**Kick-off: AC servo motor for machine-tool feed axes**

Builders of small lathes and machining centres want a motor that drives a feed axis directly or by belt and reports its own position. We will make a 0.9 kW AC servo motor with built-in absolute position feedback, 20,000 a year, and sell it as a component.

**Ratings.** 6 N m at stall, 18 N m peak for acceleration, 0.9 kW at 2000 rpm. Torque ripple at rated torque stays within 5%, peak to peak. A belt may pull 700 N sideways at the shaft's end; the bearings must then last 15,000 h at 2000 rpm.

**Supply.** Our amplifier drives eight-pole motors with three-phase 200 V, up to 6.5 A continuously and 22 A peak. It also feeds the position sensor with 5 V and reads it over RS-422.

**Position.** Absolute within a turn, in steps of 0.02 degrees or finer. Turns must still be counted on an outside 6 V battery when the machine is off. A fitter must be able to replace the sensor without phasing it by hand.

**Fit.**
- Flange to mate with an FF165 face: 130 mm pilot, four 11 mm holes on a 165 mm circle. The machine's bore is open behind the pilot.
- Plain shaft, 19 mm by 35 mm, ending 46 mm ahead of the mounting face.
- Existing cables: a round four-pin power connector, size 18-10, and a 15-way D-sub whose sealing hood takes two M3 screws 56 mm apart. Both plug in from above.
- Room: 160 mm square, 230 mm behind the mounting face, and 120 mm above the axis at the power connector.
- Mass: 8.5 kg.

**Environment.** Coolant, oil and chips: IP65 with cables fitted. Insulation to class F. The machine supplies no cooling.

**Means.** Like any motor maker, we have press, machine, winding, moulding, welding, paint and electronics shops and a foundry, with outside suppliers for forgings, extrusions, sintered parts, rubber and standard parts.

The designer's answer:

**1. What the ratings ask of each part**

- At 2000 rpm, 900 W / 209 rad/s = 4.3 N m. Stall, at 6 N m, therefore sets the heating.
- The 18 N m peak sets the grip between rotor and shaft.
- The belt sets the front bearing. Its centre is 54.5 mm behind the shaft's tip and 108.5 mm ahead of the rear one, so it carries 700 × 163 / 108.5 = 1052 N. The rear one carries 352 N.

**2. The core is the housing**

A 5 mm aluminium sleeve round the core would fit within 160 mm. It would add 485 × 5 × 76 mm³, or 0.5 kg, and a joint in the path of the heat. I leave it out. The stator sheets are octagons, 141.4 mm across flats, stacked 76 mm long between two cast brackets, and their edges meet the air.

The octagon's corners carry four M5 × 110 tie bolts and two 6 mm spring pins. The pins line up sheets and brackets without play, and earth them. The rear bearing's reaction bends the front seam by 352 N × 94 mm = 33 N m, which is about 240 N on the worst bolt.

**3. Enough flux from ferrite**

Ferrite on the surface of a 90 mm rotor has a pole only 35 mm wide to work with. Magnets set like spokes feed each pole from both sides: 2 × 24 = 48 mm. I use sixteen blocks of 35.5 × 24 × 12 mm between laminated poles, with a least air gap of 0.5 mm. Rare-earth magnets would make a lighter motor, but ferrite should reach the torque within the room given. The trade-off is mass: at about 9.5 kg the motor is 1 kg too heavy. Before release it must get rare-earth magnets in a shorter core, which will cost more and bring the bearings closer together; torque, heat and bearing life must then be worked out afresh. The model doesn't have this change yet: it still shows the ferrite magnets and the 76 mm core.

At 2000 rpm each 50 g magnet pulls outward with 0.05 × 0.030 × 209² = 66 N. Hooks on the poles, about 0.9 mm thick, hold it: bending stresses them to about 6 MPa, and the sheet yields near 300 MPa.

**4. Turns to suit the amplifier**

Twelve coils of 46 turns give 184 turns a phase. I estimate 0.74 mWb a pole with hot magnets, still to be tested. Then:

- Torque at 5.6 A: 1.5 × 4 × 184 × 0.00074 × 0.966 × 7.92 = 6.2 N m. The 0.966 allows for the stagger in section 5, and 7.92 A is the crest of 5.6 A.
- Voltage induced at 2000 rpm: about 135 V between lines. With the winding's own drop I estimate 175 V, still to be tested. At a given torque the voltage grows with the turns, so sixty turns a coil would need 175 × 60 / 46 = 228 V.

Two 0.75 mm wires in hand carry 6.3 A/mm² at stall. Each phase's coil ends lie in their own tier, with film between tiers.

**5. Smooth torque from straight parts**

With 24 slots, cogging repeats every 15 degrees. The rotor is therefore two halves, 7.5 degrees apart. Both use one sheet, whose rod holes are offset by half that angle; turning the rear stack over gives the stagger with straight rods.

**6. Holding the rotor on the shaft**

Eight 5 mm rods tie the halves to three stainless plates. The shaft is stepped, 25.07 and 24.07 mm, so each end plate grips only at the end of its travel. I estimate that the two fits hold 24 N m hot, against 18 N m peak, and may need 7 kN to press; both are to be tested. A key in the middle plate fixes the angle and backs up the fits.

**7. Belt pull, bearings and seal**

The shaft enters from behind, so its 24 mm seal track must pass through the front bearing. That calls for a 25 mm bore: a 6205, with C = 14 kN. Its life is (14,000 / 1052)³ million turns, or 19,600 h.

A retainer clamps this bearing. The rear 6203 slides in its seat against a 70 N wave spring, so the shaft can grow with heat. At the shoulder of the 19 mm end, bending is 700 × 35 / 673 = 36 MPa. The sharp corner may treble that to about 110 MPa, and 18 N m adds 13 MPa of shear; C45 bears roughly 250 MPa in reversed bending, so the shaft is strong enough. A seal 80 mm across closes the bore through which bearing and retainer go in.

**8. An open rear end**

A rear bracket with its own bearing seat would save a piece, but would shut off the coil ends before the power leads are tucked away. Instead it has a 100 mm opening, which lets the 90 mm rotor in. A separate holder closes it and carries the rear bearing and the encoder.

The socket is soldered 25 mm above its seat. The slack is then drawn back through the opening and tied to the coil ends, outside the rotor's radius. The earth lead has its own bare, milled boss.

**9. Position sensing that ignores the core's length**

A disc fixed to the motor shaft would need no bearings. But a core one sheet out is 0.5 mm out, as much as the whole gap between disc and sensor. So the encoder has its own shaft in two small bearings, bonded while a spring preloads them.

A crossed-slot coupling drives it, with 0.3 mm end play at each hub. Its slots grip the hubs' wings by 0.03 mm, so there is no backlash when new. About half of that grip is left at 110 °C; whether it outlasts creep and wear must be tested before release.

The glass disc has tracks of 256, 255 and 240 lines. Their differences, 1 and 16, identify each line within the turn. A Hall counter over a magnet in the shaft counts turns on the battery while the optics stay off.

Key, shaft flats and three unevenly spaced screws tie the encoder to the poles, and its zero is stored with the hub in a gauge. If the coupling goes on half a turn out, that is two whole electrical cycles, and the motor still runs correctly.

**10. Making it at 20,000 a year**

- Front bracket: gravity die cast A356, for its thick flange; turned and milled.
- Rear bracket, bearing holder, encoder base: die cast A380, with machined seats. A slide forms the lead way in the rear bracket's pedestal.
- Stator and rotor sheets: 0.5 mm M400-50A from progressive dies, bonded into stacks.
- Rotor plates, retainer, coupling hubs: stamped; plate and hub bores are finished afterwards, and the hubs' wings ground.
- Shaft: C45, turned, milled, hardened at the seal and ground.
- Encoder cover, lamp holder, dust ring, coupling centre: injection moulded; the centre's slots are then milled.
- Slot liners, film bands, gasket, label: die cut.
- Slot wedges: cut from formed profile. Rotor rods: cold headed. Encoder shaft: turned and milled. Circuit boards: etched and reflowed.
- Bought: magnets, wire, bearings, seals, connectors, optics, springs and fasteners.

**11. Assembly and service**

1. Fit front bearing and retainer in the front bracket.
2. Stack the core, drive in the pins, and line, wind, wedge, lace and varnish it.
3. Fit the earth terminal in the rear bracket, join both brackets to the core with sealant, and draw up the tie bolts.
4. Fit gasket and power socket; tie the leads.
5. Rivet the rotor pack on a mandrel, press it on the keyed shaft and balance it with putty at both ends.
6. Add rear bearing and hub, insert the rotor from behind, then fit the front circlip and seal.
7. Fit the holder with its spring and O-rings, then coupling, encoder and cover.

For service, four screws free the cover, which lifts 60 mm on its wires to unplug. Three more free the encoder.

**12. Check against the brief**

| Target | Verdict |
|---|---|
| 6 N m at stall, no cooling supplied | To be tested; 6.2 N m estimated |
| 18 N m peak | To be tested; estimated at 19 A, and only up to about 1400 rpm |
| 0.9 kW at 2000 rpm, 200 V | To be tested |
| Ripple within 5% | To be tested; 4% estimated at rated torque, but 19% at peak |
| 700 N, 15,000 h | Met for fatigue with the 76 mm core: 19,600 h at the front, more at the rear; the life of the grease in a hot motor is to be tested |
| 6.5 A and 22 A | To be tested; 5.6 A and 19 A planned |
| Eight poles; sensor on 5 V and RS-422 | Poles met; the sensor's link to the amplifier is to be tested |
| Steps of 0.02 degrees, turn count | To be tested; each of the 256 lines must be divided at least 71 times |
| Sensor exchange without phasing | Met by the keyed fit and stored zero: the screws' play lets the base turn 0.5 degrees either way, and even 2 degrees in all, or 8 electrical ones, would cost only 1% of the torque |
| Flange, shaft, connectors | Met in nominal size: 130 mm pilot, four 11 mm holes on 165 mm; shaft 19 × 35 mm, ending 46 mm ahead; 18-10 socket and 15-way D-sub facing up, M3 inserts 56 mm apart. Tolerances for pilot and shaft end have yet to be set |
| Room | Met: 142 mm square, 206 mm behind the face, 108.5 mm above the axis |
| 8.5 kg | Missed: about 9.5 kg estimated; the stator iron alone is 3.4 kg; section 3 says what must change |
| IP65 | To be tested; varnish and paint must close the joints between the core's sheets, and the signal pocket is tight only with the cable's hood screwed on |
| Class F | To be tested; wire, film and leads are class F grades, but the winding's temperature is not yet known |
| 20,000 a year | Not shown: the processes suit the number, but cycle times, shop capacity and cost must be worked out |

Other weak spots:

- Nothing insulates the encoder from the motor's heat. I expect about 100 °C there at stall, so its lamp, chips and board connectors are grades for 110 °C or more.
- The winding has no heat sensor, so overload protection rests on the amplifier. This stays open: unless the amplifier proves able to do it, the coil ends must get a thermistor.
- The serial protocol is that of the encoder's converter chip, and the amplifier must be set up for it; its makers have yet to confirm that it can be.

design.py (build123d, millimetres) builds the pieces and their assembly, and ends with product, the parts list, where each made piece names the folder of its shop programs. Its other words: bodies: what moves as one, the first standing still; joins: how the copies of a body hold; joints: a tree, each at 0 in the pose drawn; cables: drawn only; order: each copy with the way it comes from, and how far; show: about six seconds of the product at work; stands: false if it is held, hung or bolted down; mounted: what a wall, door or bench holds; part_of: the larger machine; carries: the load of its use; yearly: how many are made in a year; spec: the ratings, loads, sizes and flows of such a product; drives: what moves each axis; tools: tool points with their payload; tolerances: datums, sizes and fits that matter, by piece. Part 1 of 3:

FILE: design.py
"""AC servo motor, 0.9 kW, 6 N m, 2000 rpm, 8 poles, with an absolute optical encoder.

Round pieces are built with the motor's axis as their z (from the shaft's tip toward the encoder) and y up.
A station is a distance along that axis from the flange's mounting face.
"""
from functools import cache
from math import cos, radians, sin, tan

from build123d import *


STOCK, FRONT_STOCK = 0.5, 1  # left for machining on pressure die castings, and on the gravity-cast front bracket
BOTTOM = (Align.CENTER, Align.CENTER, Align.MIN)
TOP = (Align.CENTER, Align.CENTER, Align.MAX)

# Flange and nose: mates with an IEC FF165 face (pilot 130, holes 11 on 165)
FLANGE = 142
AXIS_HEIGHT = FLANGE / 2
FLANGE_T = 10
FLANGE_PARTING, FLANGE_STEP, FLANGE_BLEND = 5, 0.25, 1.5
FLANGE_CORNER_FRONT, FLANGE_CORNER_BACK = 6, 7.3
MOUNT_PCD, MOUNT_HOLE = 165, 11
PILOT_D, PILOT_H = 130, 5
NOSE_D, NOSE_H = 95, 10
SEAL_BORE, SEAL_D, SEAL_W = 24, 80, 7  # a seal maker's special size
SEAL_FLOOR = -2.5

# Octagonal body
BODY = 141.4  # across the flats of the core
BODY_CORNER = 6
CORE_FROM, CORE_L = 23, 76
CORE_TO = CORE_FROM + CORE_L
SEAM = 0.3  # broken edge of each bracket at the core
BODY_DRAFT, ROOM_DRAFT = 1, 2
ROOM = 135  # across the flats inside both brackets
CORNER_PCD, CORNER_BOSS, PIN_BOSS, HEAD_BOSS = 140, 10, 9.4, 12  # tie bolts and stack pins run in the corners
TIE_ANGLES = (67.5, 157.5, 247.5, 337.5)
PIN_ANGLES = (22.5, 202.5)
TIE_D, TIE_L, TIE_HOLE = 5, 110, 5.5
TIE_SEAT, TIE_COUNTERBORE, TIE_THREAD = 7, 9.5, 19.5
PIN_D, PIN_L, PIN_DEPTH, PIN_LEAD = 6, 90, 9, 0.4  # spring pins: they centre both brackets without play, and earth every sheet

# Bearings (bore, outside, width, outside of the inner ring, ball)
FRONT_BEARING, FRONT_BEARING_AT = (25, 52, 15, 33.6, 7.9), 1  # C 14 kN: 20,000 h at 2000 rpm with 700 N on the shaft's tip
REAR_BEARING, REAR_BEARING_AT = (17, 40, 12, 24.4, 6.75), 111
SMALL_BEARING = (8, 16, 5, 10.6, 2.4)
FRONT_BEARING_TO = FRONT_BEARING_AT + FRONT_BEARING[2]
JOURNAL_GRIP, SEAT_GRIP, SLIDE_PLAY = 0.005, 0.01, 0.02  # k5 journals, an M7 front seat, and rings that slide or are bonded
JOURNAL_BANDS = ([-0.003, 0.006], [-0.004, 0.004])  # the limits of k5 about the front and the rear journal as drawn
FRONT_SEAT_R, REAR_SEAT_R = (FRONT_BEARING[1] - SEAT_GRIP) / 2, (REAR_BEARING[1] + SLIDE_PLAY) / 2
SMALL_SEAT_R, SMALL_JOURNAL_R = (SMALL_BEARING[1] + SLIDE_PLAY) / 2, (SMALL_BEARING[0] - SLIDE_PLAY) / 2
FRONT_HUB_D, FRONT_HUB_TO, FRONT_SHOULDER_D = 60, 18.5, 46
RETAINER_D, RETAINER_T, RETAINER_NIP = 74, 2.5, 0.15  # the outer ring stands proud of its seat, so that the retainer clamps it, hot or cold
RETAINER_PCD, RETAINER_ANGLES, RETAINER_HOLE, RETAINER_THREAD = 62, (0, 90, 180, 270), 4.5, 10
RETAINER_FLOOR = FRONT_BEARING_AT + RETAINER_NIP
SHAFT_CLIP_T, SHAFT_GROOVE_D, PACK_GROOVE_D, SHAFT_GROOVE_W = 1.2, 23.9, 22.9, 1.3  # DIN 471, 25 and 24
REAR_SPRING = (39.6, 33.2, 0.5, 1.9)  # outside, inside, sheet, working height; 3.55 high when free
SMALL_SPRING = (15.6, 12.8, 0.2, 0.9)  # 1.9 high when free
SPRING_PRESS = 0.2  # both are drawn this far into their seats, not at their free height

# Rear bracket, from its face on the core
REAR_OCTAGON, REAR_L, REAR_PARTING, REAR_DRAFT = 38.5, 43, 5, 0.8
BAND_D, BAND_END_D = 140, 137
TIE_BOSS_D, TIE_BOSS_TO = 10.4, 42
RECESS_D, RECESS_AT = 130, 39  # takes the bearing holder
END_RING_AT, COLLAR_AT = 35, 30.5
OPENING_D = 100  # lets the rotor in
HOLDER_PCD, HOLDER_ANGLES = 118, (0, 90, 180, 270)
HOLDER_BOSS_D, HOLDER_BOSS_AT, HOLDER_THREAD = 11.4, 22.5, 13.5
EARTH_ANGLE, EARTH_BOSS_D, EARTH_BOSS_AT, EARTH_THREAD = 45, 9.6, 27, 10  # its face is milled and kept bare
PEDESTAL, PEDESTAL_AT, PEDESTAL_TOP, PEDESTAL_CORNER = 36, 20.5, 85, 2.5
PEDESTAL_BORE = 28.6

# Power socket: MIL-DTL-5015 box receptacle, shell 18, insert 18-10, thread 1 1/8-18 UNEF
SOCKET_FLANGE, SOCKET_FLANGE_T, SOCKET_SCREWS = 35, 3.2, 27
SOCKET_D, SOCKET_PITCH, SOCKET_H, SOCKET_BORE = 28.6, 25.4 / 18, 19.5, 24
SOCKET_TAIL_D, SOCKET_TAIL, SOCKET_THREAD = 25.4, 4, 9
CONTACT_D, CONTACT_SQUARE, CONTACT_TIP, CONTACT_CUP = 2.4, 6.6, 21, 8
GASKET_T, GASKET_HOLE, STOP_D, STOP_H = 1, 5.4, 5, 0.8  # the socket is screwed down on four stops, which squeezes its gasket a fifth
LABEL_L, LABEL_W, LABEL_T, LABEL_AT, LABEL_CORNER = 50, 49, 0.2, 73.5, 1

# Stator
SHEET = 0.5
STATOR_SHEETS = round(CORE_L / SHEET)
STATOR_BORE, SLOTS, TOOTH = 91, 24, 4
SLOT_MOUTH, SLOT_FROM, SLOT_TO = 2.4, 47.5, 64  # the slots end 3.5 inside the brackets' walls
FILM, LINER_FROM, LINER_OUT = 0.25, 47.8, 3
WEDGE_T, WEDGE_BEND, WEDGE_TO = 0.35, 0.5, 51.5  # cupped: its legs lap the liner by 3
COIL_SPAN, COIL_STRAIGHT, COIL_BRIDGE, COIL_END = 3, 1.5, 5.2, 17  # slots; then lengths beyond the core
TURNS, STRAND = 46, 0.75  # of a coil, with two strands in hand
TIER_FROM, TIER = 46.6, 5  # the coil ends of each phase lie in a tier of their own
BAND_OVER = 2  # the film between the tiers stands proud of them at both edges
BAND_FROM, BAND_H = COIL_BRIDGE - BAND_OVER, COIL_END - COIL_BRIDGE + 2 * BAND_OVER
SEPARATOR_ARC, BAND_SEAMS = 359, (83, 23, 38)  # each band's ends meet where no coil lies on either side
CORD, CORD_W = 0.8, 2.4
LEAD_D, LEAD_LANES, LEAD_TIE_ANGLES = 2.2, (48.2, 61.6), (29, 62, 120, 162)  # the leads lie on the rear coil ends, outside the rotor's radius

# Rotor
POLES, ROTOR_D, ROTOR_BORE = 8, 90, 34.6
STAGGER = 180 / SLOTS  # the two halves stand half a slot apart, which cancels their cogging
POLE_CROWN, POLE_FLANK, HOOK_GAP = 23, 34, 10  # radius of a pole's face, the angle where it ends, gap over a magnet
MAGNET_T, MAGNET_H, MAGNET_L, MAGNET_FROM, MAGNET_PLAY = 12, 24, 35.5, 18, 0.2
HALF_L = 36  # longer than a magnet, so that riveting never loads the ferrite
ROTOR_SHEETS = round(HALF_L / SHEET)
FINGER_W, FINGER_PLAY, FINGER_ANGLES = 2, 0.04, (45, 135, 225, 315)  # centre each sheet on the shaft, midway between two poles, where they lead no flux into it
BARRIER_D, BARRIER_PCD = 6, 56
ROD_D, ROD_PCD, ROD_HOLE, ROD_HEAD_D, ROD_HEAD_H = 5, 72, 5.1, 8, 2
PLATE_D, PLATE_T, PLATE_LEAD = 86, 3, 0.3
VENT_D, VENT_PCD = 12, 47  # lighten the plates and let the resin in
ANCHOR_D, PUTTY_D, PUTTY_H, PUTTY_ANGLE = 5, 11, 2, 180  # holes between the rods anchor the balancing putty
PACK_L = 3 * PLATE_T + 2 * HALF_L
PACK_FROM = CORE_FROM + (CORE_L - PACK_L) / 2
PACK_TO = PACK_FROM + PACK_L
KEY_W, KEY_H, KEY_L, KEY_IN_SHAFT, KEY_IN_HUB = 8, 7, 20, 4, 3.3  # DIN 6885 A
KEY_AT, KEY_GRIP, KEY_PLAY = PACK_FROM + PACK_L / 2, 0.02, 0.04

# Shaft
SHAFT_D, SHAFT_TIP, SHAFT_SHOULDER = 19, -46, -11
FRONT_SEAT_D, PACK_SEAT_D, PACK_GRIP = 25, 24, 0.07  # stepped, so that each end plate grips only at the end of its way; tight under peak torque when hot
COLLAR_D, NECK_D = 31, 22
JOURNAL_TO, STUB_D, STUB_GRIP, STUB_FLAT = 125.5, 7, 0.04, 3  # the flat, in line with the key, clocks the coupling to the poles
CENTRE_HOLE = 3.5

# Crossed-slot coupling
HUB_T, HUB_BOSS, WING_W, WING_SPAN = 3, 13, 5, 23
COUPLING_D, COUPLING_BORE, COUPLING_L, COUPLING_END_PLAY = 24, 17, 12, 0.3  # play at each hub: together they take up a core that is one sheet short
COUPLING_SLOT, COUPLING_LEAD = 4, (1.2, 1)  # depth of a slot; width and depth of its lead-in, which catches a hub that is 6 degrees off
COUPLING_GRIP = 0.03  # milled slots on ground wings slide greased; in glass-filled PPS half of this grip is left at 110 C
VANE_SPAN, VANE_T, VANE_L = 31, 1.5, 4
COUPLING_AT = JOURNAL_TO + HUB_T + COUPLING_END_PLAY - COUPLING_SLOT + COUPLING_L / 2
ENCODER_HUB_AT = 2 * COUPLING_AT - JOURNAL_TO - HUB_T

# Bearing holder, from its seat in the rear bracket
HOLDER_AT = CORE_TO + RECESS_AT
HOLDER_T, HOLDER_PLAY, HOLDER_HOLE = REAR_L - RECESS_AT, 0.4, 5.5
SPIGOT_L, SPIGOT_PLAY, SPIGOT_WALL = 8, 0.04, 5
BIG_RING, BIG_GROOVE_AT, BIG_GROOVE_W = (97, 2), -5.2, 2.65
PAD_D, PAD_TO = 94, 6.5
NECK_OD, NECK_TO = 61, 12.5
SMALL_RING, SMALL_GROOVE_AT, SMALL_GROOVE_W = (59, 1.5), 8.5, 2
DISH_D, DISH_SEAT, DISH_FLOOR, DISH_HOLE = 52, 8, -9.6, 33
REAR_HUB_D, REAR_HUB_AT = 47, REAR_BEARING_AT - 1 - HOLDER_AT
REAR_SHOULDER = REAR_BEARING_AT + REAR_BEARING[2] + REAR_SPRING[3] - HOLDER_AT
COVER_THREAD, BASE_THREAD = 10.5, 8.5

# Encoder, from the base's seat in the holder
BASE_AT = HOLDER_AT + DISH_SEAT
BASE_T, BASE_PLAY, BASE_HUB_D, BASE_LIP_D, BASE_LIP = 4, 0.06, 20, 14, 1.5
BASE_BORE_AT = BASE_T - 2 * SMALL_BEARING[2] - SMALL_SPRING[3]
ENCODER_PCD, BASE_ANGLES, BOARD_ANGLES = 44.6, (35, 145, 270), (90, 210, 330)  # the base's screws are uneven, so that it fits one way only
DOWEL_D, DOWEL_L, DOWEL_PLAY, DOWEL_ANGLES = 2.5, 12, 0.05, (65, 245)  # locate the detector board on the base
DOWEL_HOLE = DOWEL_D - 0.02  # reamed through the base, which grips the m6 dowels hot or cold
BASE_HOLE, WIRE_HOLE, BUSH_BORE = 3.4, 4.5, 2.4
CLIP_GROOVE_D, CLIP_T, CLIP_GROOVE_W = 6, 0.7, 0.74  # DIN 6799, 6
TABLE_D, TABLE_FROM, DISC_AT = 20, 5, 7.5
DISC_D, DISC_BORE, DISC_T, TRACK_R = 33, 10, 1.1, 14.5
DISC_PLAY = 0.3  # the disc is centred by its tracks within 0.003, turning in its own bearings, and then bonded
COUNT_MAGNET, COUNT_PLAY = (4, 2), 0.1
SENSOR_H, SENSOR_GAP = 0.9, 0.5  # the disc's chromium side faces the sensor
LENS_D, LENS_EDGE, LENS_BULGE, LENS_BACK, LENS_AT = 6, 1.5, 0.96, 8.4, 2.4  # the lamp's chip lies in its focus: the beam is parallel within half a degree
LAMP_D, LAMP_H, LAMP_RIM_D, LAMP_RIM_T, LAMP_CHIP, LAMP_LEADS = 4.7, 2.7, 5.4, 0.3, 1.4, 2.5  # TO-46
LAMP_AT = LENS_AT - LENS_BACK - LAMP_CHIP
LAMP_HOLDER_D, LAMP_ARM_T, LAMP_BORE = 8, 1.2, 4.8
RING_BORE, RING_WALL, EAR_D, BOARD_HOLE = 35.4, 1.2, 5.8, 2.8
DETECTOR_AT = DISC_AT + DISC_T + SENSOR_GAP + SENSOR_H
RING_H = DETECTOR_AT - BASE_T
BOARD_D, BOARD_T, BOARD_NOTCH, SPACER_L = 55, 1.6, 6.6, 6
MAIN_BOARD_AT = DETECTOR_AT + BOARD_T + SPACER_L
LINK_R, PIN_PITCH, LINK_PINS, PLUG_PINS, PLUG_AT, PAD_HOLE = 22.5, 2, 5, 8, -14.5, 0.8
LAMP_PADS = 2.54

# Encoder cover, from its foot
COVER_AT = HOLDER_AT + PAD_TO
COVER_D, COVER_BORE, COVER_DRAFT, COVER_WALL = 66.8, 61.4, 0.75, 2.6
COVER_STEP, COVER_L, COVER_EDGE = 33.5, 61.5, 2
FOOT_D, FOOT_T = 82, 3
COVER_PCD, COVER_ANGLES = 82, (53, 143, 233, 323)
COVER_BOSS_D, COVER_BOSS_H, COVER_SEAT, COVER_COUNTERBORE, COVER_HOLE = 10, 8.5, 4, 7.4, 4.5
RIB_ANGLES, RIB_T, RIB_H = (32, 62, 122, 152, 212, 242, 302, 332), 1.6, 11
DECK, POCKET_W, POCKET_L, POCKET_AT, POCKET_FLOOR = 4, 42.6, 20, 48.2, -9
DECK_EDGE = 0.4
INSERT_SPAN, INSERT_D, INSERT_L, INSERT_HOLE, INSERT_KNURL = 56, 5.4, 4.8, 4, 4.6

# Signal plug: D-subminiature DA-15 with pins, fixing holes 33.3 apart
DSUB_AT, DSUB_SCREWS, DSUB_FLANGE, DSUB_FLANGE_T = 49.5, 33.3, (39.1, 12.5), 0.8
DSUB_SHELL, DSUB_SHELL_H, DSUB_POST, DSUB_PITCH = (26.1, 9.2), 6, 3, (2.74, 2.84)
DSUB_REAR, DSUB_WINDOW = (27.5, 10.7), (28.8, 11.4)  # its rear shell, and the panel cut-out of IEC 60807-3, size 2
DSUB_TAIL, DSUB_CUP, DSUB_PILOT, DSUB_THREAD = 4, 7, 2.4, 10
DSUB_SEAL, DSUB_SEAL_T, DSUB_RECESS = (32.8, 13), 1, 0.8  # the plug's seal, squeezed a fifth when the flange's ends are down


def polar(radius, angle):
    return radius * cos(radians(angle)), radius * sin(radians(angle))


def turned_by(corners, angle):
    c, s = polar(1, angle)
    return [(x * c - y * s, x * s + y * c, *rest) for x, y, *rest in corners]


def circle_of(pcd, angles, z=0):
    """Places on a bolt circle, each with its x pointing outward."""
    return [Location((*polar(pcd / 2, a), z), (0, 0, a)) for a in angles]


def slope(angle):
    return tan(radians(angle))


def outline(corners, plane=Plane.XY):
    """A sketch through corners (x, y) or (x, y, radius)."""
    with BuildSketch(plane) as sketch:
        Polygon(*[c[:2] for c in corners], align=None)
        for x, y, radius in (c for c in corners if len(c) > 2):
            fillet(sketch.vertices().sort_by_distance((x, y, 0))[0], radius)
    return sketch.sketch


def half_section(corners):
    """A sketch through corners (r, z), to be revolved about z."""
    return outline(corners, Plane.XZ)


def octagon(flats, radius=BODY_CORNER):
    return [(*polar(flats / 2 / cos(radians(22.5)), 22.5 + 45 * k), radius) for k in range(8)]


def cut_square(side, corner):
    return [p for a in range(0, 360, 90) for p in turned_by([(side / 2, side / 2 - corner, 1), (side / 2 - corner, side / 2, 1)], a)]


def drilled(d, depth, lead=0.0):
    """The room that a drill leaves, from z = 0 downward; lead chamfers its mouth."""
    mouth = [(d / 2 + lead, 0), (d / 2, -lead)] if lead else [(d / 2, 0)]
    with BuildPart() as hole:
        revolve(half_section([(0, 0), *mouth, (d / 2, -depth), (0, -depth - d / 2 * slope(20))]), Axis.Z)
    return hole.part


def dee(size, inset=0.0):
    """The outline of a D-sub shell, with its wide side at -y."""
    x, y, radius = size[0] / 2 - inset, size[1] / 2 - inset, 2.9 - inset
    wide = x + radius / slope(40) - radius
    narrow = wide - 2 * y * slope(10)
    return outline([(a, b, radius) for a, b in ((-wide, -y), (wide, -y), (narrow, y), (-narrow, y))])


CORNER_ANGLES = [22.5 + 45 * k for k in range(8)]
MOUNT_ANGLES = (45, 135, 225, 315)


# ---------------------------------------------------------------- brackets

RETAINER_ROOM = RETAINER_D / 2 + 0.5
FRONT_BORE = [  # seal seat, room of the retainer, bearing seat and shoulder, each seat with its lead-in
    (SEAL_D / 2 + 0.4, -NOSE_H), (SEAL_D / 2, -NOSE_H + 1), (SEAL_D / 2, SEAL_FLOOR), (RETAINER_ROOM, SEAL_FLOOR), (RETAINER_ROOM, RETAINER_FLOOR),
    (FRONT_SEAT_R + 0.6, RETAINER_FLOOR), (FRONT_SEAT_R, RETAINER_FLOOR + 0.6), (FRONT_SEAT_R, FRONT_BEARING_TO),
    (FRONT_SHOULDER_D / 2, FRONT_BEARING_TO), (FRONT_SHOULDER_D / 2, FRONT_HUB_TO + 1)]
FRONT_FACE = [  # nose, pilot and mounting face
    (NOSE_D / 2 - 0.5, -NOSE_H), (NOSE_D / 2, -NOSE_H + 0.5), (NOSE_D / 2, -PILOT_H),
    (PILOT_D / 2 - 0.5, -PILOT_H), (PILOT_D / 2, -PILOT_H + 0.5), (PILOT_D / 2, 0), (FLANGE * 0.7, 0)]


@cache
def front_casting():
    s, end, bore = FRONT_STOCK, CORE_FROM + FRONT_STOCK, FRONT_BEARING[1] / 2 - FRONT_STOCK
    floor, web, hub = 3.5, 5.2, FRONT_HUB_D / 2
    with BuildPart() as casting:
        parting = Plane.XY.offset(FLANGE_PARTING)
        extrude(outline(octagon(FLANGE), parting), amount=end - FLANGE_PARTING, taper=BODY_DRAFT)
        extrude(outline(cut_square(FLANGE, FLANGE_CORNER_BACK), parting), amount=FLANGE_T - FLANGE_PARTING, taper=BODY_DRAFT)
        extrude(outline(cut_square(FLANGE - 2 * FLANGE_STEP, FLANGE_CORNER_FRONT - FLANGE_STEP), Plane(parting.origin, z_dir=(0, 0, -1))), amount=FLANGE_PARTING + s, taper=2)
        with Locations(*circle_of(FLANGE - 2 * (FLANGE_T - FLANGE_PARTING) * slope(BODY_DRAFT), MOUNT_ANGLES, FLANGE_T)):
            add(blend(FLANGE_BLEND, (FLANGE - 2 * BODY_CORNER) * slope(22.5) - 1))
        revolve(half_section([(0, -NOSE_H - s), (NOSE_D / 2 + s - 0.1, -NOSE_H - s), (NOSE_D / 2 + s + 0.1, -PILOT_H - s),
                              (PILOT_D / 2 + s - 0.1, -PILOT_H - s), (PILOT_D / 2 + s + 0.1, -s), (0, -s)]), Axis.Z)
        # Room for the coil ends, with bosses for tie bolts and pins, and a ribbed hub
        extrude(outline(octagon(ROOM), Plane((0, 0, end), z_dir=(0, 0, -1))), amount=end - floor, taper=ROOM_DRAFT, mode=Mode.SUBTRACT)
        revolve(half_section([(41, floor), (43.5, -1.5, 2), (60, -1.5, 2), (63.7, floor)]), Axis.Z, mode=Mode.SUBTRACT)
        for angles, d in ((TIE_ANGLES, HEAD_BOSS), (PIN_ANGLES, CORNER_BOSS)):
            with Locations(*circle_of(CORNER_PCD, angles, floor)):
                add(wall_boss(d, end - floor, 1.7))
        revolve(half_section([(0, floor), (41, floor), (40.15, web, 1.5), (hub + 0.5, web, 1.5), (hub, FRONT_HUB_TO, 1), (0, FRONT_HUB_TO)]), Axis.Z)
        with Locations(*[Rot(Z=a) for a in CORNER_ANGLES]):
            add(gusset(hub - 1, 46, -2, 17, 3.2))
        with Locations(*circle_of(RETAINER_PCD, RETAINER_ANGLES, web - 1)):
            add(wall_boss(8, RETAINER_FLOOR + RETAINER_THREAD + 3 - web + 1, 2, 3.5), rotation=(0, 0, 180))
        # Cored bore and mounting holes
        revolve(half_section([(0, -NOSE_H - s), (SEAL_D / 2 - s + 0.2, -NOSE_H - s), (SEAL_D / 2 - s - 0.2, SEAL_FLOOR - s), (RETAINER_ROOM - s + 0.1, SEAL_FLOOR - s),
                              (RETAINER_ROOM - s - 0.1, RETAINER_FLOOR - s), (bore + 0.25, RETAINER_FLOOR - s), (bore - 0.3, FRONT_BEARING_TO - s),
                              (FRONT_SHOULDER_D / 2 - s, FRONT_BEARING_TO - s), (FRONT_SHOULDER_D / 2 - s - 0.2, FRONT_HUB_TO), (0, FRONT_HUB_TO)]), Axis.Z, mode=Mode.SUBTRACT)
        with Locations(*circle_of(MOUNT_PCD, MOUNT_ANGLES, -s)):
            Cone(MOUNT_HOLE / 2 - s, MOUNT_HOLE / 2 - s - 0.5, FLANGE_T + s, align=BOTTOM, mode=Mode.SUBTRACT)
    return casting.part


def wall_boss(d, height, draft, reach=3):
    """A round-nosed boss, d across at its top, that reaches into a wall at +x."""
    r = d / 2 + height * slope(draft)
    with BuildPart() as boss:
        extrude(outline([(-r, -r, r - 0.5), (reach, -r), (reach, r), (-r, r, r - 0.5)]), amount=height, taper=draft)
    return boss.part


def blend(radius, length):
    """A hollow blend along y, between a floor at z = 0 and a wall that looks toward +x."""
    with BuildPart() as fill:
        with BuildSketch(Plane.XZ):
            Polygon((-0.5, -0.5), (radius, -0.5), (radius, radius), (-0.5, radius), align=None)
            with Locations((radius - 0.1, radius - 0.1)):
                Circle(radius, mode=Mode.SUBTRACT)
            with Locations((0, radius - 0.1)):
                Rectangle(4 * radius, radius, align=(Align.CENTER, Align.MIN), mode=Mode.SUBTRACT)
        extrude(amount=length / 2, both=True)
    return fill.part


def gusset(root, tip, foot, top, thickness):
    """A drafted triangular rib along x, from radius root to tip."""
    with BuildPart() as rib:
        extrude(half_section([(root, foot), (tip, foot), (tip, foot + 0.1), (root, top)]), amount=thickness, both=True)
        lean = (top - foot) * slope(1.5)
        flanks = [(-thickness / 2, foot), (thickness / 2, foot), (thickness / 2 - lean, top), (lean - thickness / 2, top)]
        extrude(outline(flanks, Plane.YZ), amount=2 * tip, mode=Mode.INTERSECT)
    return rib.part


def make_front_bracket():
    far = FLANGE * 0.7
    with BuildPart() as bracket:
        add(front_casting())
        revolve(half_section([(0, -NOSE_H - 1), (far, -NOSE_H - 1), *FRONT_FACE[::-1], *FRONT_BORE, (0, FRONT_BORE[-1][1])]), Axis.Z, mode=Mode.SUBTRACT)
        with Locations(*circle_of(RETAINER_PCD, RETAINER_ANGLES, RETAINER_FLOOR)):
            add(drilled(4, RETAINER_THREAD), rotation=(180, 0, 0), mode=Mode.SUBTRACT)
        split(bisect_by=Plane.XY.offset(CORE_FROM), keep=Keep.BOTTOM)
        chamfer(bracket.faces().sort_by(Axis.Z)[-1].outer_wire().edges(), SEAM)
        with Locations(*circle_of(MOUNT_PCD, MOUNT_ANGLES)):
            Cylinder(MOUNT_HOLE / 2, FLANGE_T, align=BOTTOM, mode=Mode.SUBTRACT)
        with Locations(*circle_of(CORNER_PCD, TIE_ANGLES)):
            Cylinder(TIE_HOLE / 2, CORE_FROM, align=BOTTOM, mode=Mode.SUBTRACT)
            Cylinder(TIE_COUNTERBORE / 2, TIE_SEAT, align=BOTTOM, mode=Mode.SUBTRACT)
        with Locations(*circle_of(CORNER_PCD, PIN_ANGLES, CORE_FROM)):
            add(drilled(PIN_D, PIN_DEPTH, PIN_LEAD), mode=Mode.SUBTRACT)
    return bracket.part


def make_bearing_retainer():
    with BuildPart() as retainer:
        with BuildSketch():
            Circle(RETAINER_D / 2)
            Circle(FRONT_SHOULDER_D / 2, mode=Mode.SUBTRACT)
            with Locations(*circle_of(RETAINER_PCD, RETAINER_ANGLES)):
                Circle(RETAINER_HOLE / 2, mode=Mode.SUBTRACT)
        extrude(amount=RETAINER_T)
    return retainer.part


REAR_BORE = [  # recess and spigot seat of the bearing holder
    (RECESS_D / 2 + 0.4, REAR_L), (RECESS_D / 2, REAR_L - 0.4), (RECESS_D / 2, RECESS_AT),
    (OPENING_D / 2 + 0.6, RECESS_AT), (OPENING_D / 2, RECESS_AT - 1.6), (OPENING_D / 2, COLLAR_AT - 1)]
SOCKET_HOLES = [(i * SOCKET_SCREWS / 2, k * SOCKET_SCREWS / 2) for i, k in ((1, 1), (-1, 1), (-1, -1), (1, -1))]


def pedestal_plane(height):
    """Level, over the middle of the pedestal; its y points to the flange."""
    return Plane((0, height, PEDESTAL_AT), x_dir=(1, 0, 0), z_dir=(0, 1, 0))


@cache
def pedestal_core():
    """The lead way through the pedestal, which a slide forms."""
    with BuildPart() as core:
        with Locations(pedestal_plane(PEDESTAL_TOP)):
            Cone(PEDESTAL_BORE / 2 - 0.55, PEDESTAL_BORE / 2, PEDESTAL_TOP - 65.3, align=TOP)
    return core.part


@cache
def rear_casting():
    s, widest = STOCK, BODY + 0.2
    with BuildPart() as room:
        extrude(outline(octagon(ROOM), Plane.XY.offset(-s)), amount=END_RING_AT + s, taper=ROOM_DRAFT - 0.4)
        fillet(room.edges().group_by(Axis.Z)[-1], 0.8)
    with BuildPart() as casting:
        extrude(outline(octagon(widest), Plane.XY.offset(REAR_PARTING)), amount=REAR_OCTAGON - REAR_PARTING, taper=REAR_DRAFT)
        extrude(outline(octagon(widest), Plane((0, 0, REAR_PARTING), z_dir=(0, 0, -1))), amount=REAR_PARTING + s, taper=1.2)
        revolve(half_section([(0, REAR_OCTAGON), (BAND_D / 2, REAR_OCTAGON), (BAND_END_D / 2, REAR_L, 0.8), (0, REAR_L)]), Axis.Z)
        with Locations(*circle_of(CORNER_PCD, TIE_ANGLES, REAR_OCTAGON)):
            Cone(TIE_BOSS_D / 2, TIE_BOSS_D / 2 - 0.3, TIE_BOSS_TO - REAR_OCTAGON, align=BOTTOM)
        # Pedestal, with a blend into the top flat
        for height, flare in ((BODY / 2 - 1, 2.8), (BODY / 2 + 0.5, 0.8), (BODY / 2 + 2.2, 0), (PEDESTAL_TOP, 0)):
            half, lean, back = PEDESTAL / 2, 0.3, REAR_OCTAGON - PEDESTAL_AT - 0.01
            front = half + flare * 0.6
            add(outline([(half + lean + flare, front, PEDESTAL_CORNER), (-half - lean - flare, front, PEDESTAL_CORNER),
                         (lean - half - flare, -back, 1), (half - lean + flare, -back, 1)], pedestal_plane(height)))
        loft(ruled=True)
        with Locations(pedestal_plane(PEDESTAL_TOP)), Locations(*SOCKET_HOLES):
            Cone(STOP_D / 2 + 0.1, STOP_D / 2, STOP_H, align=BOTTOM)
        # Room for the coil ends, with bosses for tie bolts, pins, holder screws and the earth lead
        add(room.part, mode=Mode.SUBTRACT)
        for angles, d in ((TIE_ANGLES, CORNER_BOSS), (PIN_ANGLES, PIN_BOSS)):
            with Locations(*circle_of(CORNER_PCD, angles, END_RING_AT)):
                add(wall_boss(d, END_RING_AT + s, 0.55), rotation=(180, 0, 0))
        collar = OPENING_D / 2 + 3.5
        revolve(half_section([(0, COLLAR_AT), (collar, COLLAR_AT, 1), (collar + 0.4, END_RING_AT, 1), (collar + 2, END_RING_AT), (collar + 2, END_RING_AT + 1), (0, END_RING_AT + 1)]), Axis.Z)
        for angles, d, top in ((HOLDER_ANGLES, HOLDER_BOSS_D, HOLDER_BOSS_AT), ((EARTH_ANGLE,), EARTH_BOSS_D, EARTH_BOSS_AT - s)):
            with BuildSketch(Plane((0, 0, END_RING_AT), z_dir=(0, 0, -1), x_dir=(1, 0, 0))):
                with Locations(*circle_of(HOLDER_PCD, [-a for a in angles])):
                    add(outline([(-7, -d / 2, 1.5), (d / 2 - 0.6, -d / 2, d / 2 - 1), (d / 2 - 0.6, d / 2, d / 2 - 1), (-7, d / 2, 1.5)]))
            extrude(amount=END_RING_AT - top, taper=ROOM_DRAFT)
        revolve(half_section([(0, REAR_L), (RECESS_D / 2 - s + 0.15, REAR_L), (RECESS_D / 2 - s - 0.15, RECESS_AT + s), (OPENING_D / 2 - s + 0.25, RECESS_AT + s),
                              (OPENING_D / 2 - s - 0.25, COLLAR_AT), (0, COLLAR_AT)]), Axis.Z, mode=Mode.SUBTRACT)
        add(pedestal_core(), mode=Mode.SUBTRACT)
        with Locations(*circle_of(HOLDER_PCD, HOLDER_ANGLES, RECESS_AT + s)):  # cored leads of the drilled holes
            Cone(1.45, 1.95, 11, align=TOP, mode=Mode.SUBTRACT)
        with Locations(*circle_of(CORNER_PCD, TIE_ANGLES, -s)):
            Cone(2, 1.55, 14, align=BOTTOM, mode=Mode.SUBTRACT)
        with Locations(*circle_of(CORNER_PCD, PIN_ANGLES, -s)):
            Cone(2.7, 2.3, 23, align=BOTTOM, mode=Mode.SUBTRACT)
        with Locations(*circle_of(CORNER_PCD + 1, TIE_ANGLES, REAR_L)):  # the tie bosses are cored from behind
            Cone(2.1, 2.7, REAR_L - TIE_THREAD - 2.5, align=TOP, mode=Mode.SUBTRACT)
    return casting.part


def make_rear_bracket():
    with BuildPart() as bracket:
        add(rear_casting())
        split(bisect_by=Plane.XY, keep=Keep.TOP)
        chamfer(bracket.faces().sort_by(Axis.Z)[0].outer_wire().edges(), SEAM)
        revolve(half_section([(0, REAR_L), *REAR_BORE, (0, REAR_BORE[-1][1])]), Axis.Z, mode=Mode.SUBTRACT)
        with Locations(*circle_of(HOLDER_PCD - 2, (EARTH_ANGLE,), EARTH_BOSS_AT)):  # face of the earth boss
            Box(13.4, EARTH_BOSS_D + 1, 2 * STOCK, align=TOP, mode=Mode.SUBTRACT)
        for pcd, angles, z, hole in ((CORNER_PCD, TIE_ANGLES, 0, drilled(TIE_D, TIE_THREAD)), (CORNER_PCD, PIN_ANGLES, 0, drilled(PIN_D, PIN_DEPTH, PIN_LEAD)),
                                     (HOLDER_PCD, (EARTH_ANGLE,), EARTH_BOSS_AT, drilled(4, EARTH_THREAD))):
            with Locations(*circle_of(pcd, angles, z)):
                add(hole, rotation=(180, 0, 0), mode=Mode.SUBTRACT)
        with Locations(*circle_of(HOLDER_PCD, HOLDER_ANGLES, RECESS_AT)):
            add(drilled(5, HOLDER_THREAD), mode=Mode.SUBTRACT)
        with Locations(pedestal_plane(PEDESTAL_TOP + STOP_H)), Locations(*SOCKET_HOLES):
            add(drilled(3, SOCKET_THREAD), mode=Mode.SUBTRACT)
    return bracket.part


SPIGOT_R, HOLDER_R = (OPENING_D - SPIGOT_PLAY) / 2, (RECESS_D - HOLDER_PLAY) / 2
HOLDER_SPIGOT = [(SPIGOT_R - SPIGOT_WALL - 1, -SPIGOT_L), (SPIGOT_R - 0.6, -SPIGOT_L), (SPIGOT_R, -SPIGOT_L + 0.6), (SPIGOT_R, 0), (HOLDER_R - 0.4, 0), (HOLDER_R, 0.4), (HOLDER_R, HOLDER_T + 0.5)]
HOLDER_BORE = [(REAR_SEAT_R + 0.6, REAR_HUB_AT), (REAR_SEAT_R, REAR_HUB_AT + 0.6), (REAR_SEAT_R, REAR_SHOULDER), (DISH_HOLE / 2, REAR_SHOULDER), (DISH_HOLE / 2, DISH_FLOOR + 0.5)]
HOLDER_NECK = [(DISH_D / 2 - 1, NECK_TO), (NECK_OD / 2 - 0.5, NECK_TO), (NECK_OD / 2, NECK_TO - 0.8), (NECK_OD / 2, PAD_TO), (PAD_D / 2 + 1, PAD_TO)]
HOLDER_DISH = [(DISH_D / 2 + 0.5, NECK_TO), (DISH_D / 2, NECK_TO - 0.5), (DISH_D / 2, DISH_SEAT), (ENCODER_PCD / 2 - 5, DISH_SEAT)]


@cache
def holder_casting():
    s, bore, hub, dish, inner = STOCK, REAR_BEARING[1] / 2 - STOCK, REAR_HUB_D / 2, DISH_D / 2 - STOCK, SPIGOT_R - SPIGOT_WALL
    with BuildPart() as casting:
        revolve(half_section([
            (bore + 0.25, REAR_HUB_AT), (hub, REAR_HUB_AT, 1), (hub + 0.6, REAR_SHOULDER, 1.5), (dish + 3, REAR_SHOULDER, 3), (dish + 3.7, PAD_TO - 4, 2),
            (inner - 0.6, PAD_TO - 4, 2), (inner, -SPIGOT_L - s), (SPIGOT_R + s - 0.15, -SPIGOT_L - s), (SPIGOT_R + s + 0.15, -s), (HOLDER_R + s + 0.1, -s),
            (HOLDER_R + s - 0.1, HOLDER_T), (PAD_D / 2 + 0.3, HOLDER_T, 1), (PAD_D / 2, PAD_TO + s), (NECK_OD / 2 + s + 0.1, PAD_TO + s), (NECK_OD / 2 + s - 0.1, NECK_TO + s),
            (dish + 0.2, NECK_TO + s), (dish - 0.7, DISH_FLOOR, 2), (DISH_HOLE / 2 - s - 0.2, DISH_FLOOR), (DISH_HOLE / 2 - s, REAR_SHOULDER - s), (bore - 0.35, REAR_SHOULDER - s)]), Axis.Z)
        with Locations(*circle_of(COVER_PCD, COVER_ANGLES, PAD_TO - 3)):
            add(wall_boss(8, SPIGOT_L + PAD_TO - 4, 1.5, 5), rotation=(180, 0, 0))
        with Locations(*circle_of(ENCODER_PCD, BASE_ANGLES, DISH_FLOOR - 0.5)):
            add(wall_boss(7.4, DISH_SEAT - DISH_FLOOR + 0.5 + s, 1.5, 4.6))
    return casting.part


def make_bearing_holder():
    with BuildPart() as holder:
        add(holder_casting())
        for profile, closing in ((HOLDER_SPIGOT, [(HOLDER_R + 2, HOLDER_T + 0.5), (HOLDER_R + 2, -SPIGOT_L - 1), (HOLDER_SPIGOT[0][0], -SPIGOT_L - 1)]),
                                 (HOLDER_BORE, [(0, HOLDER_BORE[-1][1]), (0, REAR_HUB_AT)]),
                                 (HOLDER_NECK, [(PAD_D / 2 + 1, NECK_TO + 1), (HOLDER_NECK[0][0], NECK_TO + 1)]),
                                 (HOLDER_DISH, [(HOLDER_DISH[-1][0], NECK_TO)])):
            revolve(half_section(profile + closing), Axis.Z, mode=Mode.SUBTRACT)
        for (bore, cord), z, width in ((BIG_RING, BIG_GROOVE_AT, BIG_GROOVE_W), (SMALL_RING, SMALL_GROOVE_AT, SMALL_GROOVE_W)):
            revolve(half_section([(bore / 2, z), (bore / 2 + cord, z), (bore / 2 + cord, z + width), (bore / 2, z + width)]), Axis.Z, mode=Mode.SUBTRACT)
        with Locations(*circle_of(HOLDER_PCD, HOLDER_ANGLES)):
            Cylinder(HOLDER_HOLE / 2, HOLDER_T, align=BOTTOM, mode=Mode.SUBTRACT)
        with Locations(*circle_of(COVER_PCD, COVER_ANGLES, PAD_TO)):
            add(drilled(4, COVER_THREAD), mode=Mode.SUBTRACT)
        with Locations(*circle_of(ENCODER_PCD, BASE_ANGLES, DISH_SEAT)):
            add(drilled(3, BASE_THREAD), mode=Mode.SUBTRACT)
    return holder.part


# ---------------------------------------------------------------- stator

SLOT_PITCH = 360 / SLOTS
SLOT_CENTRE = (SLOT_TO + TOOTH / 2) / (1 + sin(radians(SLOT_PITCH / 2)))  # of a slot's round bottom
SLOT_CORNER = SLOT_TO - SLOT_CENTRE - 0.02


def slot_half(radius, inset=0.0):
    """Half the width of a slot between its parallel teeth."""
    return radius * slope(SLOT_PITCH / 2) - (TOOTH / 2 + inset) / cos(radians(SLOT_PITCH / 2))


def mirrored(upper):
    return [(x, -y, *rest) for x, y, *rest in upper] + upper[::-1]


def slot_lining(inset, start=LINER_FROM):
    return mirrored([(start, slot_half(start, inset)), (SLOT_TO - inset, slot_half(SLOT_TO - inset, inset), SLOT_CORNER - inset)])


SLOT = mirrored([(STATOR_BORE / 2 - 1, SLOT_MOUTH / 2), (STATOR_BORE / 2 + 1, SLOT_MOUTH / 2, 0.3), (SLOT_FROM, slot_half(SLOT_FROM), 0.3), (SLOT_TO, slot_half(SLOT_TO), SLOT_CORNER)])


def make_stator_lamination():
    with BuildPart() as sheet:
        with BuildSketch():
            add(outline(octagon(BODY)))
            Circle(STATOR_BORE / 2, mode=Mode.SUBTRACT)
            with PolarLocations(0, SLOTS):
                add(outline(SLOT), mode=Mode.SUBTRACT)
            with Locations(*circle_of(CORNER_PCD, TIE_ANGLES)):
                Circle(TIE_HOLE / 2, mode=Mode.SUBTRACT)
            with Locations(*circle_of(CORNER_PCD, [a + 45 for a in TIE_ANGLES])):
                Circle(PIN_D / 2, mode=Mode.SUBTRACT)
        extrude(amount=SHEET)
    return sheet.part


def make_slot_liner():
    with BuildPart() as liner:
        with BuildSketch(Plane.XY.offset(-LINER_OUT)):
            add(outline(slot_lining(0)))
            add(outline(slot_lining(FILM, LINER_FROM - 1)), mode=Mode.SUBTRACT)
        extrude(amount=CORE_L + 2 * LINER_OUT)
    return liner.part


def cup_corner(depth, radius):
    """A corner of the wedge's cup, depth inside its outer face."""
    return SLOT_FROM + depth, slot_half(SLOT_FROM + depth, FILM + depth), radius


def make_slot_wedge():
    tip = (WEDGE_TO, slot_half(WEDGE_TO, FILM))
    inner_tip = (tip[0] + WEDGE_T * sin(radians(SLOT_PITCH / 2)), tip[1] - WEDGE_T * cos(radians(SLOT_PITCH / 2)))
    with BuildPart() as wedge:
        with BuildSketch(Plane.XY.offset(-LINER_OUT)):
            add(outline(mirrored([cup_corner(0, WEDGE_BEND + WEDGE_T), tip, inner_tip, cup_corner(WEDGE_T, WEDGE_BEND)])))
        extrude(amount=CORE_L + 2 * LINER_OUT)
    return wedge.part


def tier(phase):
    inner = TIER_FROM + phase * (TIER + FILM)
    return inner, inner + TIER


def make_coil(phase):  # the loose strands are drawn as one bundle, which fills its slots and steps into its tier
    """A coil about x; z = 0 is the core's front face."""
    inner, outer = tier(phase)
    middle, side, lap = (inner + outer) / 2, COIL_SPAN * SLOT_PITCH / 2, WEDGE_TO + 0.2
    across, leg = middle * sin(radians(side)), slot_half(inner, FILM) - 1
    bundle = mirrored([cup_corner(WEDGE_T, WEDGE_BEND), (lap, slot_half(lap, FILM + WEDGE_T)), *slot_lining(FILM, lap)[:1:-1]])
    with BuildSketch() as ring:
        Circle(outer)
        Circle(inner, mode=Mode.SUBTRACT)
    with BuildSketch() as sides:
        for angle in (-side, side):
            add(outline(turned_by(bundle, angle)))
    with BuildPart() as coil:
        extrude(Pos(Z=CORE_L / 2) * ring.sketch, amount=CORE_L / 2 + COIL_END + 1, both=True)
        with BuildSketch(Plane.YZ), Locations((0, CORE_L / 2)):
            RectangleRounded(2 * (across + leg), CORE_L + 2 * COIL_END, 9)
            RectangleRounded(2 * (across - leg), CORE_L + 2 * COIL_BRIDGE, 0.5, mode=Mode.SUBTRACT)
            Rectangle(2 * outer, CORE_L + 2 * BAND_FROM, mode=Mode.SUBTRACT)
        extrude(amount=SLOT_TO, mode=Mode.INTERSECT)
        with BuildSketch(Plane.XY.offset(-BAND_FROM)):
            add(sides.sketch)
            add(ring.sketch, mode=Mode.INTERSECT)
        extrude(amount=CORE_L + 2 * BAND_FROM)
        with BuildSketch(Plane.XY.offset(-COIL_STRAIGHT)):
            add(sides.sketch)
        extrude(amount=CORE_L + 2 * COIL_STRAIGHT)
    return coil.part


def make_separator(phase):
    """A band of film round the coil ends of that phase."""
    inner = tier(phase)[1]
    with BuildPart() as band:
        revolve(half_section([(inner, 0), (inner + FILM, 0), (inner + FILM, BAND_H), (inner, BAND_H)]), Axis.Z, SEPARATOR_ARC)
    return band.part


def make_inner_separator():
    return make_separator(0)


def make_outer_separator():
    return make_separator(1)


def make_crown_band():  # keeps the coil ends off the earthed bosses of both brackets
    return make_separator(2)


def tape_loop(inner, outer, high):
    """A turn of lacing tape round a section between two radii, from z = 0 up."""
    with BuildPart() as loop:
        with BuildSketch(Plane.XZ), Locations(((inner + outer) / 2, high / 2)):
            RectangleRounded(outer - inner + 2 * CORD, high + 2 * CORD, CORD)
            Rectangle(outer - inner, high, mode=Mode.SUBTRACT)
        extrude(amount=CORD_W / 2, both=True)
    return loop.part


LACING_CROWN = (tier(1)[1] - CORD_W / 2, tier(1)[1] + CORD_W / 2)


def make_lacing():
    """Tape round the three tiers at every second tooth, and along their crown."""
    (inner, outer), top = LACING_CROWN, BAND_H + CORD
    with BuildPart() as lacing:
        revolve(half_section([(inner, top), (outer, top), (outer, top + CORD), (inner, top + CORD)]), Axis.Z)
        with PolarLocations(0, SLOTS // 2, SLOT_PITCH / 2):
            add(tape_loop(tier(0)[0] - 0.05, tier(2)[1] + FILM + 0.05, BAND_H))
    return lacing.part


def make_lead_tie():  # hitched round the lacing's crown, and then round two layers of leads; it is drawn square, not pulled tight
    with BuildPart() as tie:
        add(tape_loop(*LACING_CROWN, CORD))
        add(tape_loop(LEAD_LANES[0] - LEAD_D / 2 - 0.1, LEAD_LANES[1] + LEAD_D / 2 + 0.1, CORD + 2 * LEAD_D + 0.8))
    return tie.part


def make_star_splice():
    with BuildPart() as splice:
        with BuildSketch(Plane.XZ), Locations((0, 1.5)):
            RectangleRounded(4.4, 3, 1.2)
        extrude(amount=5, both=True)
    return splice.part


# ---------------------------------------------------------------- rotor

POLE_PITCH = 360 / POLES
POLE_ANGLES = [POLE_PITCH * (k + 0.5) for k in range(POLES)]

POLE_APEX = ROTOR_D / 2 - POLE_CROWN + POLE_CROWN / cos(radians(POLE_FLANK))


def pole_edge(y):
    """Where the straight end of a pole's face passes at y beside the middle of a magnet."""
    x0, y0 = polar(POLE_APEX, POLE_PITCH / 2)
    return x0 - (y0 - y) * slope(POLE_FLANK - POLE_PITCH / 2)


POCKET_SIDE, POCKET_TOP = (MAGNET_T + MAGNET_PLAY) / 2, MAGNET_FROM + MAGNET_H + MAGNET_PLAY
MAGNET_POCKET = mirrored([(MAGNET_FROM, POCKET_SIDE, 0.3), (POCKET_TOP, POCKET_SIDE, 0.3), (POCKET_TOP, HOOK_GAP / 2, 0.3), (ROTOR_D / 2 + 1, HOOK_GAP / 2)])
ROTOR_RIM = [p for k in range(POLES) for p in turned_by([(pole_edge(0), 0), (*polar(POLE_APEX, POLE_PITCH / 2), POLE_CROWN)], k * POLE_PITCH)]


SHEET_ROD_ANGLES = [a + STAGGER / 2 for a in POLE_ANGLES]  # the rear half is turned over, so that straight rods stagger it
FINGER_R = (PACK_SEAT_D + PACK_GRIP + FINGER_PLAY) / 2


def make_rotor_lamination():  # thin bridges at the bore keep the eight poles in one sheet
    with BuildPart() as sheet:
        with BuildSketch():
            add(outline(ROTOR_RIM))
            Circle(ROTOR_BORE / 2, mode=Mode.SUBTRACT)
            with Locations(*circle_of(2 * MAGNET_FROM, FINGER_ANGLES)):
                Rectangle(MAGNET_FROM - FINGER_R + 1, FINGER_W, align=(Align.MAX, Align.CENTER))
            Circle(FINGER_R, mode=Mode.SUBTRACT)
            with PolarLocations(0, POLES):
                add(outline(MAGNET_POCKET), mode=Mode.SUBTRACT)
            with Locations(*circle_of(ROD_PCD, SHEET_ROD_ANGLES)):
                Circle(ROD_HOLE / 2, mode=Mode.SUBTRACT)
            with Locations(*circle_of(BARRIER_PCD, POLE_ANGLES)):
                Circle(BARRIER_D / 2, mode=Mode.SUBTRACT)
        extrude(amount=SHEET)
    return sheet.part


def make_magnet():  # magnetised through its thickness, like poles facing
    with BuildPart() as magnet:
        Box(MAGNET_H, MAGNET_T, MAGNET_L, align=(Align.MIN, Align.CENTER, Align.MIN))
        chamfer(magnet.edges().filter_by(Axis.Z), 0.5)
    return magnet.part


PLATE_HOLES = ((ROD_HOLE, ROD_PCD, POLE_ANGLES), (VENT_D, VENT_PCD, POLE_ANGLES), (ANCHOR_D, ROD_PCD, [k * POLE_PITCH for k in range(POLES)]))


def rotor_disc(bore):
    with BuildPart() as disc:
        with BuildSketch():
            Circle(PLATE_D / 2)
            Circle(bore / 2, mode=Mode.SUBTRACT)
            for d, pcd, angles in PLATE_HOLES:
                with Locations(*circle_of(pcd, angles)):
                    Circle(d / 2, mode=Mode.SUBTRACT)
        extrude(amount=PLATE_T)
        Cone(bore / 2 + PLATE_LEAD, bore / 2, PLATE_LEAD, align=BOTTOM, mode=Mode.SUBTRACT)
    return disc.part


def make_rotor_plate():  # the front one grips the shaft's step; the middle one clears the shaft and takes the key
    with BuildPart() as plate:
        add(rotor_disc(FRONT_SEAT_D))
        Box(PACK_SEAT_D / 2 + KEY_IN_HUB, KEY_W + KEY_PLAY, PLATE_T, align=(Align.MIN, Align.CENTER, Align.MIN), mode=Mode.SUBTRACT)
    return plate.part


def make_rear_rotor_plate():
    return rotor_disc(PACK_SEAT_D)


def make_balancing_putty():  # its place and amount differ from rotor to rotor; here it lies opposite the key
    with BuildPart() as putty:
        revolve(half_section([(0, -PLATE_T), (ANCHOR_D / 2, -PLATE_T), (ANCHOR_D / 2, 0), (PUTTY_D / 2, 0), (PUTTY_D / 2 - 1, PUTTY_H, 2), (0, PUTTY_H)]), Axis.Z)
    return putty.part


ROD_HEAD = [(0, -ROD_HEAD_H), (ROD_HEAD_D / 2 - 0.5, -ROD_HEAD_H), (ROD_HEAD_D / 2, -ROD_HEAD_H + 0.5), (ROD_HEAD_D / 2, 0), (ROD_D / 2, 0)]


def make_rotor_rod():  # its second head is riveted over the rear plate
    with BuildPart() as rod:
        revolve(half_section(ROD_HEAD + [(r, PACK_L - z) for r, z in ROD_HEAD[::-1]]), Axis.Z)
    return rod.part


SHAFT_SEATS = [d / 2 for d in (SHAFT_D, SEAL_BORE, FRONT_BEARING[0] + JOURNAL_GRIP, FRONT_SEAT_D + PACK_GRIP, PACK_SEAT_D + PACK_GRIP, REAR_BEARING[0] + JOURNAL_GRIP, STUB_D + STUB_GRIP)]  # ground


def shaft_profile():
    """From the tip to the encoder's end."""
    (out, track, front, step, seat, rear, stub), end = SHAFT_SEATS, JOURNAL_TO + HUB_T
    return [(out - 1, SHAFT_TIP), (out, SHAFT_TIP + 1), (out, SHAFT_SHOULDER), (track - 0.6, SHAFT_SHOULDER), (track, SHAFT_SHOULDER + 1.6),
            (track, -3.2), (front, -2), (front, FRONT_BEARING_TO), (COLLAR_D / 2 - 0.4, FRONT_BEARING_TO), (COLLAR_D / 2, FRONT_BEARING_TO + 0.4),
            (COLLAR_D / 2, PACK_FROM - 0.4), (COLLAR_D / 2 - 0.4, PACK_FROM), (step, PACK_FROM), (step, PACK_FROM + PLATE_T - 0.7), (seat, PACK_FROM + PLATE_T),
            (seat, PACK_TO + 3.5), (NECK_D / 2, PACK_TO + 6.5), (NECK_D / 2, REAR_BEARING_AT), (rear, REAR_BEARING_AT), (rear, JOURNAL_TO - 2), (rear - 1, JOURNAL_TO),
            (stub, JOURNAL_TO), (stub, end - 0.4), (stub - 0.4, end)]


PACK_CLIP_AT = PACK_TO + 0.5  # room for a pack that is one sheet too long
SHAFT_GROOVES = ((SHAFT_GROOVE_D, FRONT_BEARING_AT - SHAFT_GROOVE_W), (PACK_GROOVE_D, PACK_CLIP_AT))


def make_shaft():
    profile, cone = shaft_profile(), CENTRE_HOLE / 2 / slope(30)
    end = profile[-1][1]
    with BuildPart() as shaft:
        revolve(half_section([(0, SHAFT_TIP + cone), (CENTRE_HOLE / 2, SHAFT_TIP), *profile, (CENTRE_HOLE / 2, end), (0, end - cone)]), Axis.Z)
        for d, z in SHAFT_GROOVES:
            revolve(half_section([(d / 2, z), (d / 2 + 1, z), (d / 2 + 1, z + SHAFT_GROOVE_W), (d / 2, z + SHAFT_GROOVE_W)]), Axis.Z, mode=Mode.SUBTRACT)
        with BuildSketch(Plane.YZ.offset(PACK_SEAT_D / 2 - KEY_IN_SHAFT)), Locations((0, KEY_AT)):
            SlotOverall(KEY_L, KEY_W - KEY_GRIP, rotation=90)
        extrude(amount=KEY_H, mode=Mode.SUBTRACT)
        with Locations((STUB_FLAT, 0, JOURNAL_TO)):
            Box(1, STUB_D, HUB_T, align=(Align.MIN, Align.CENTER, Align.MIN), mode=Mode.SUBTRACT)
    return shaft.part


def make_key():
    with BuildPart() as key:
        with BuildSketch():
            SlotOverall(KEY_L, KEY_W)
        extrude(amount=KEY_H)
    return key.part


HUB_OUTLINE = [p for a in (0, 180) for p in turned_by(
    [(WING_SPAN / 2, -WING_W / 2, 1.5), (WING_SPAN / 2, WING_W / 2, 1.5), (HUB_BOSS / 2, WING_W / 2, 0.8), (HUB_BOSS / 2, HUB_BOSS / 2, 3),
     (-HUB_BOSS / 2, HUB_BOSS / 2, 3), (-HUB_BOSS / 2, WING_W / 2, 0.8)], a)]


def make_coupling_hub():
    with BuildPart() as hub:
        with BuildSketch():
            add(outline(HUB_OUTLINE))
            Circle(STUB_D / 2, mode=Mode.SUBTRACT)
            with Locations((STUB_FLAT, 0)):
                Rectangle(1, STUB_D, align=(Align.MIN, Align.CENTER))
        extrude(amount=HUB_T)
    return hub.part


def coupling_ring(stock):  # its vanes stir the air under the encoder
    outer, inner, half = COUPLING_D / 2, COUPLING_BORE / 2, COUPLING_L / 2
    lean, flank, (wide, deep) = half * slope(1), (WING_W - COUPLING_GRIP) / 2, COUPLING_LEAD
    slot = [(flank + wide, half), (flank - stock, half - deep - stock * deep / wide), (flank - stock, half - COUPLING_SLOT + stock)]
    slot += [(-x, z) for x, z in slot[::-1]]
    with BuildPart() as centre:
        revolve(half_section([(inner + lean, -half), (outer - lean, -half), (outer, 0), (outer - lean, half), (inner + lean, half), (inner, 0)]), Axis.Z)
        with PolarLocations((outer - 1 + VANE_SPAN / 2) / 2, 4, 45):
            Box(VANE_SPAN / 2 - outer + 1, VANE_T, VANE_L)
        extrude(outline(slot, Plane.XZ), amount=outer + 1, both=True, mode=Mode.SUBTRACT)
        extrude(outline([(y, -z) for y, z in slot], Plane.YZ), amount=outer + 1, both=True, mode=Mode.SUBTRACT)
    return centre.part


def make_coupling_centre():
    return coupling_ring(0)


# ---------------------------------------------------------------- encoder

BASE_R, BASE_END = (DISH_D - BASE_PLAY) / 2, BASE_BORE_AT - BASE_LIP
BASE_BORE = [(SMALL_SEAT_R + 0.4, BASE_T), (SMALL_SEAT_R, BASE_T - 0.4), (SMALL_SEAT_R, BASE_BORE_AT), (BASE_LIP_D / 2, BASE_BORE_AT), (BASE_LIP_D / 2, BASE_END - 0.5)]


@cache
def base_casting():
    s, hub, bore = STOCK, BASE_HUB_D / 2, SMALL_BEARING[1] / 2 - STOCK
    with BuildPart() as casting:
        revolve(half_section([(BASE_LIP_D / 2 - s - 0.1, BASE_END), (hub - 0.3, BASE_END, 0.8), (hub, -s), (BASE_R + s - 0.1, -s), (BASE_R + s + 0.1, BASE_T + s),
                              (bore + 0.25, BASE_T + s), (bore - 0.35, BASE_BORE_AT + s), (BASE_LIP_D / 2 - s + 0.1, BASE_BORE_AT + s)]), Axis.Z)
    return casting.part


def make_encoder_base():
    hub = BASE_HUB_D / 2
    with BuildPart() as base:
        add(base_casting())
        revolve(half_section([(0, BASE_END - 1), (hub + 1, BASE_END - 1), (hub + 1, -1), (hub, -1), (hub, 0), (BASE_R - 0.4, 0), (BASE_R, 0.4), (BASE_R, BASE_T - 0.3), (BASE_R - 0.3, BASE_T),
                              *BASE_BORE, (0, BASE_BORE[-1][1])]), Axis.Z, mode=Mode.INTERSECT)
        for places, d in ((circle_of(ENCODER_PCD, BASE_ANGLES), BASE_HOLE), (circle_of(ENCODER_PCD, BOARD_ANGLES), 2.5),
                          (circle_of(ENCODER_PCD, DOWEL_ANGLES), DOWEL_HOLE), (circle_of(ENCODER_PCD, (0,)), WIRE_HOLE), ([(TRACK_R, 0)], LAMP_HOLDER_D)):
            with Locations(*places):
                Cylinder(d / 2, BASE_T, align=BOTTOM, mode=Mode.SUBTRACT)
    return base.part


ENCODER_STUB_AT = ENCODER_HUB_AT - BASE_AT
ENCODER_SHAFT = [  # hub stub, journal, shoulder, table and pilot of the disc
    ((STUB_D + STUB_GRIP) / 2 - 0.4, ENCODER_STUB_AT), ((STUB_D + STUB_GRIP) / 2, ENCODER_STUB_AT + 0.4), ((STUB_D + STUB_GRIP) / 2, ENCODER_STUB_AT + HUB_T),
    (SMALL_JOURNAL_R - 0.2, ENCODER_STUB_AT + HUB_T), (SMALL_JOURNAL_R, ENCODER_STUB_AT + HUB_T + 0.3), (SMALL_JOURNAL_R, BASE_T),
    (5, BASE_T), (5, TABLE_FROM), (TABLE_D / 2, TABLE_FROM), (TABLE_D / 2, DISC_AT),
    ((DISC_BORE - DISC_PLAY) / 2, DISC_AT), ((DISC_BORE - DISC_PLAY) / 2, DISC_AT + DISC_T - 0.3), ((DISC_BORE - DISC_PLAY) / 2 - 0.3, DISC_AT + DISC_T)]
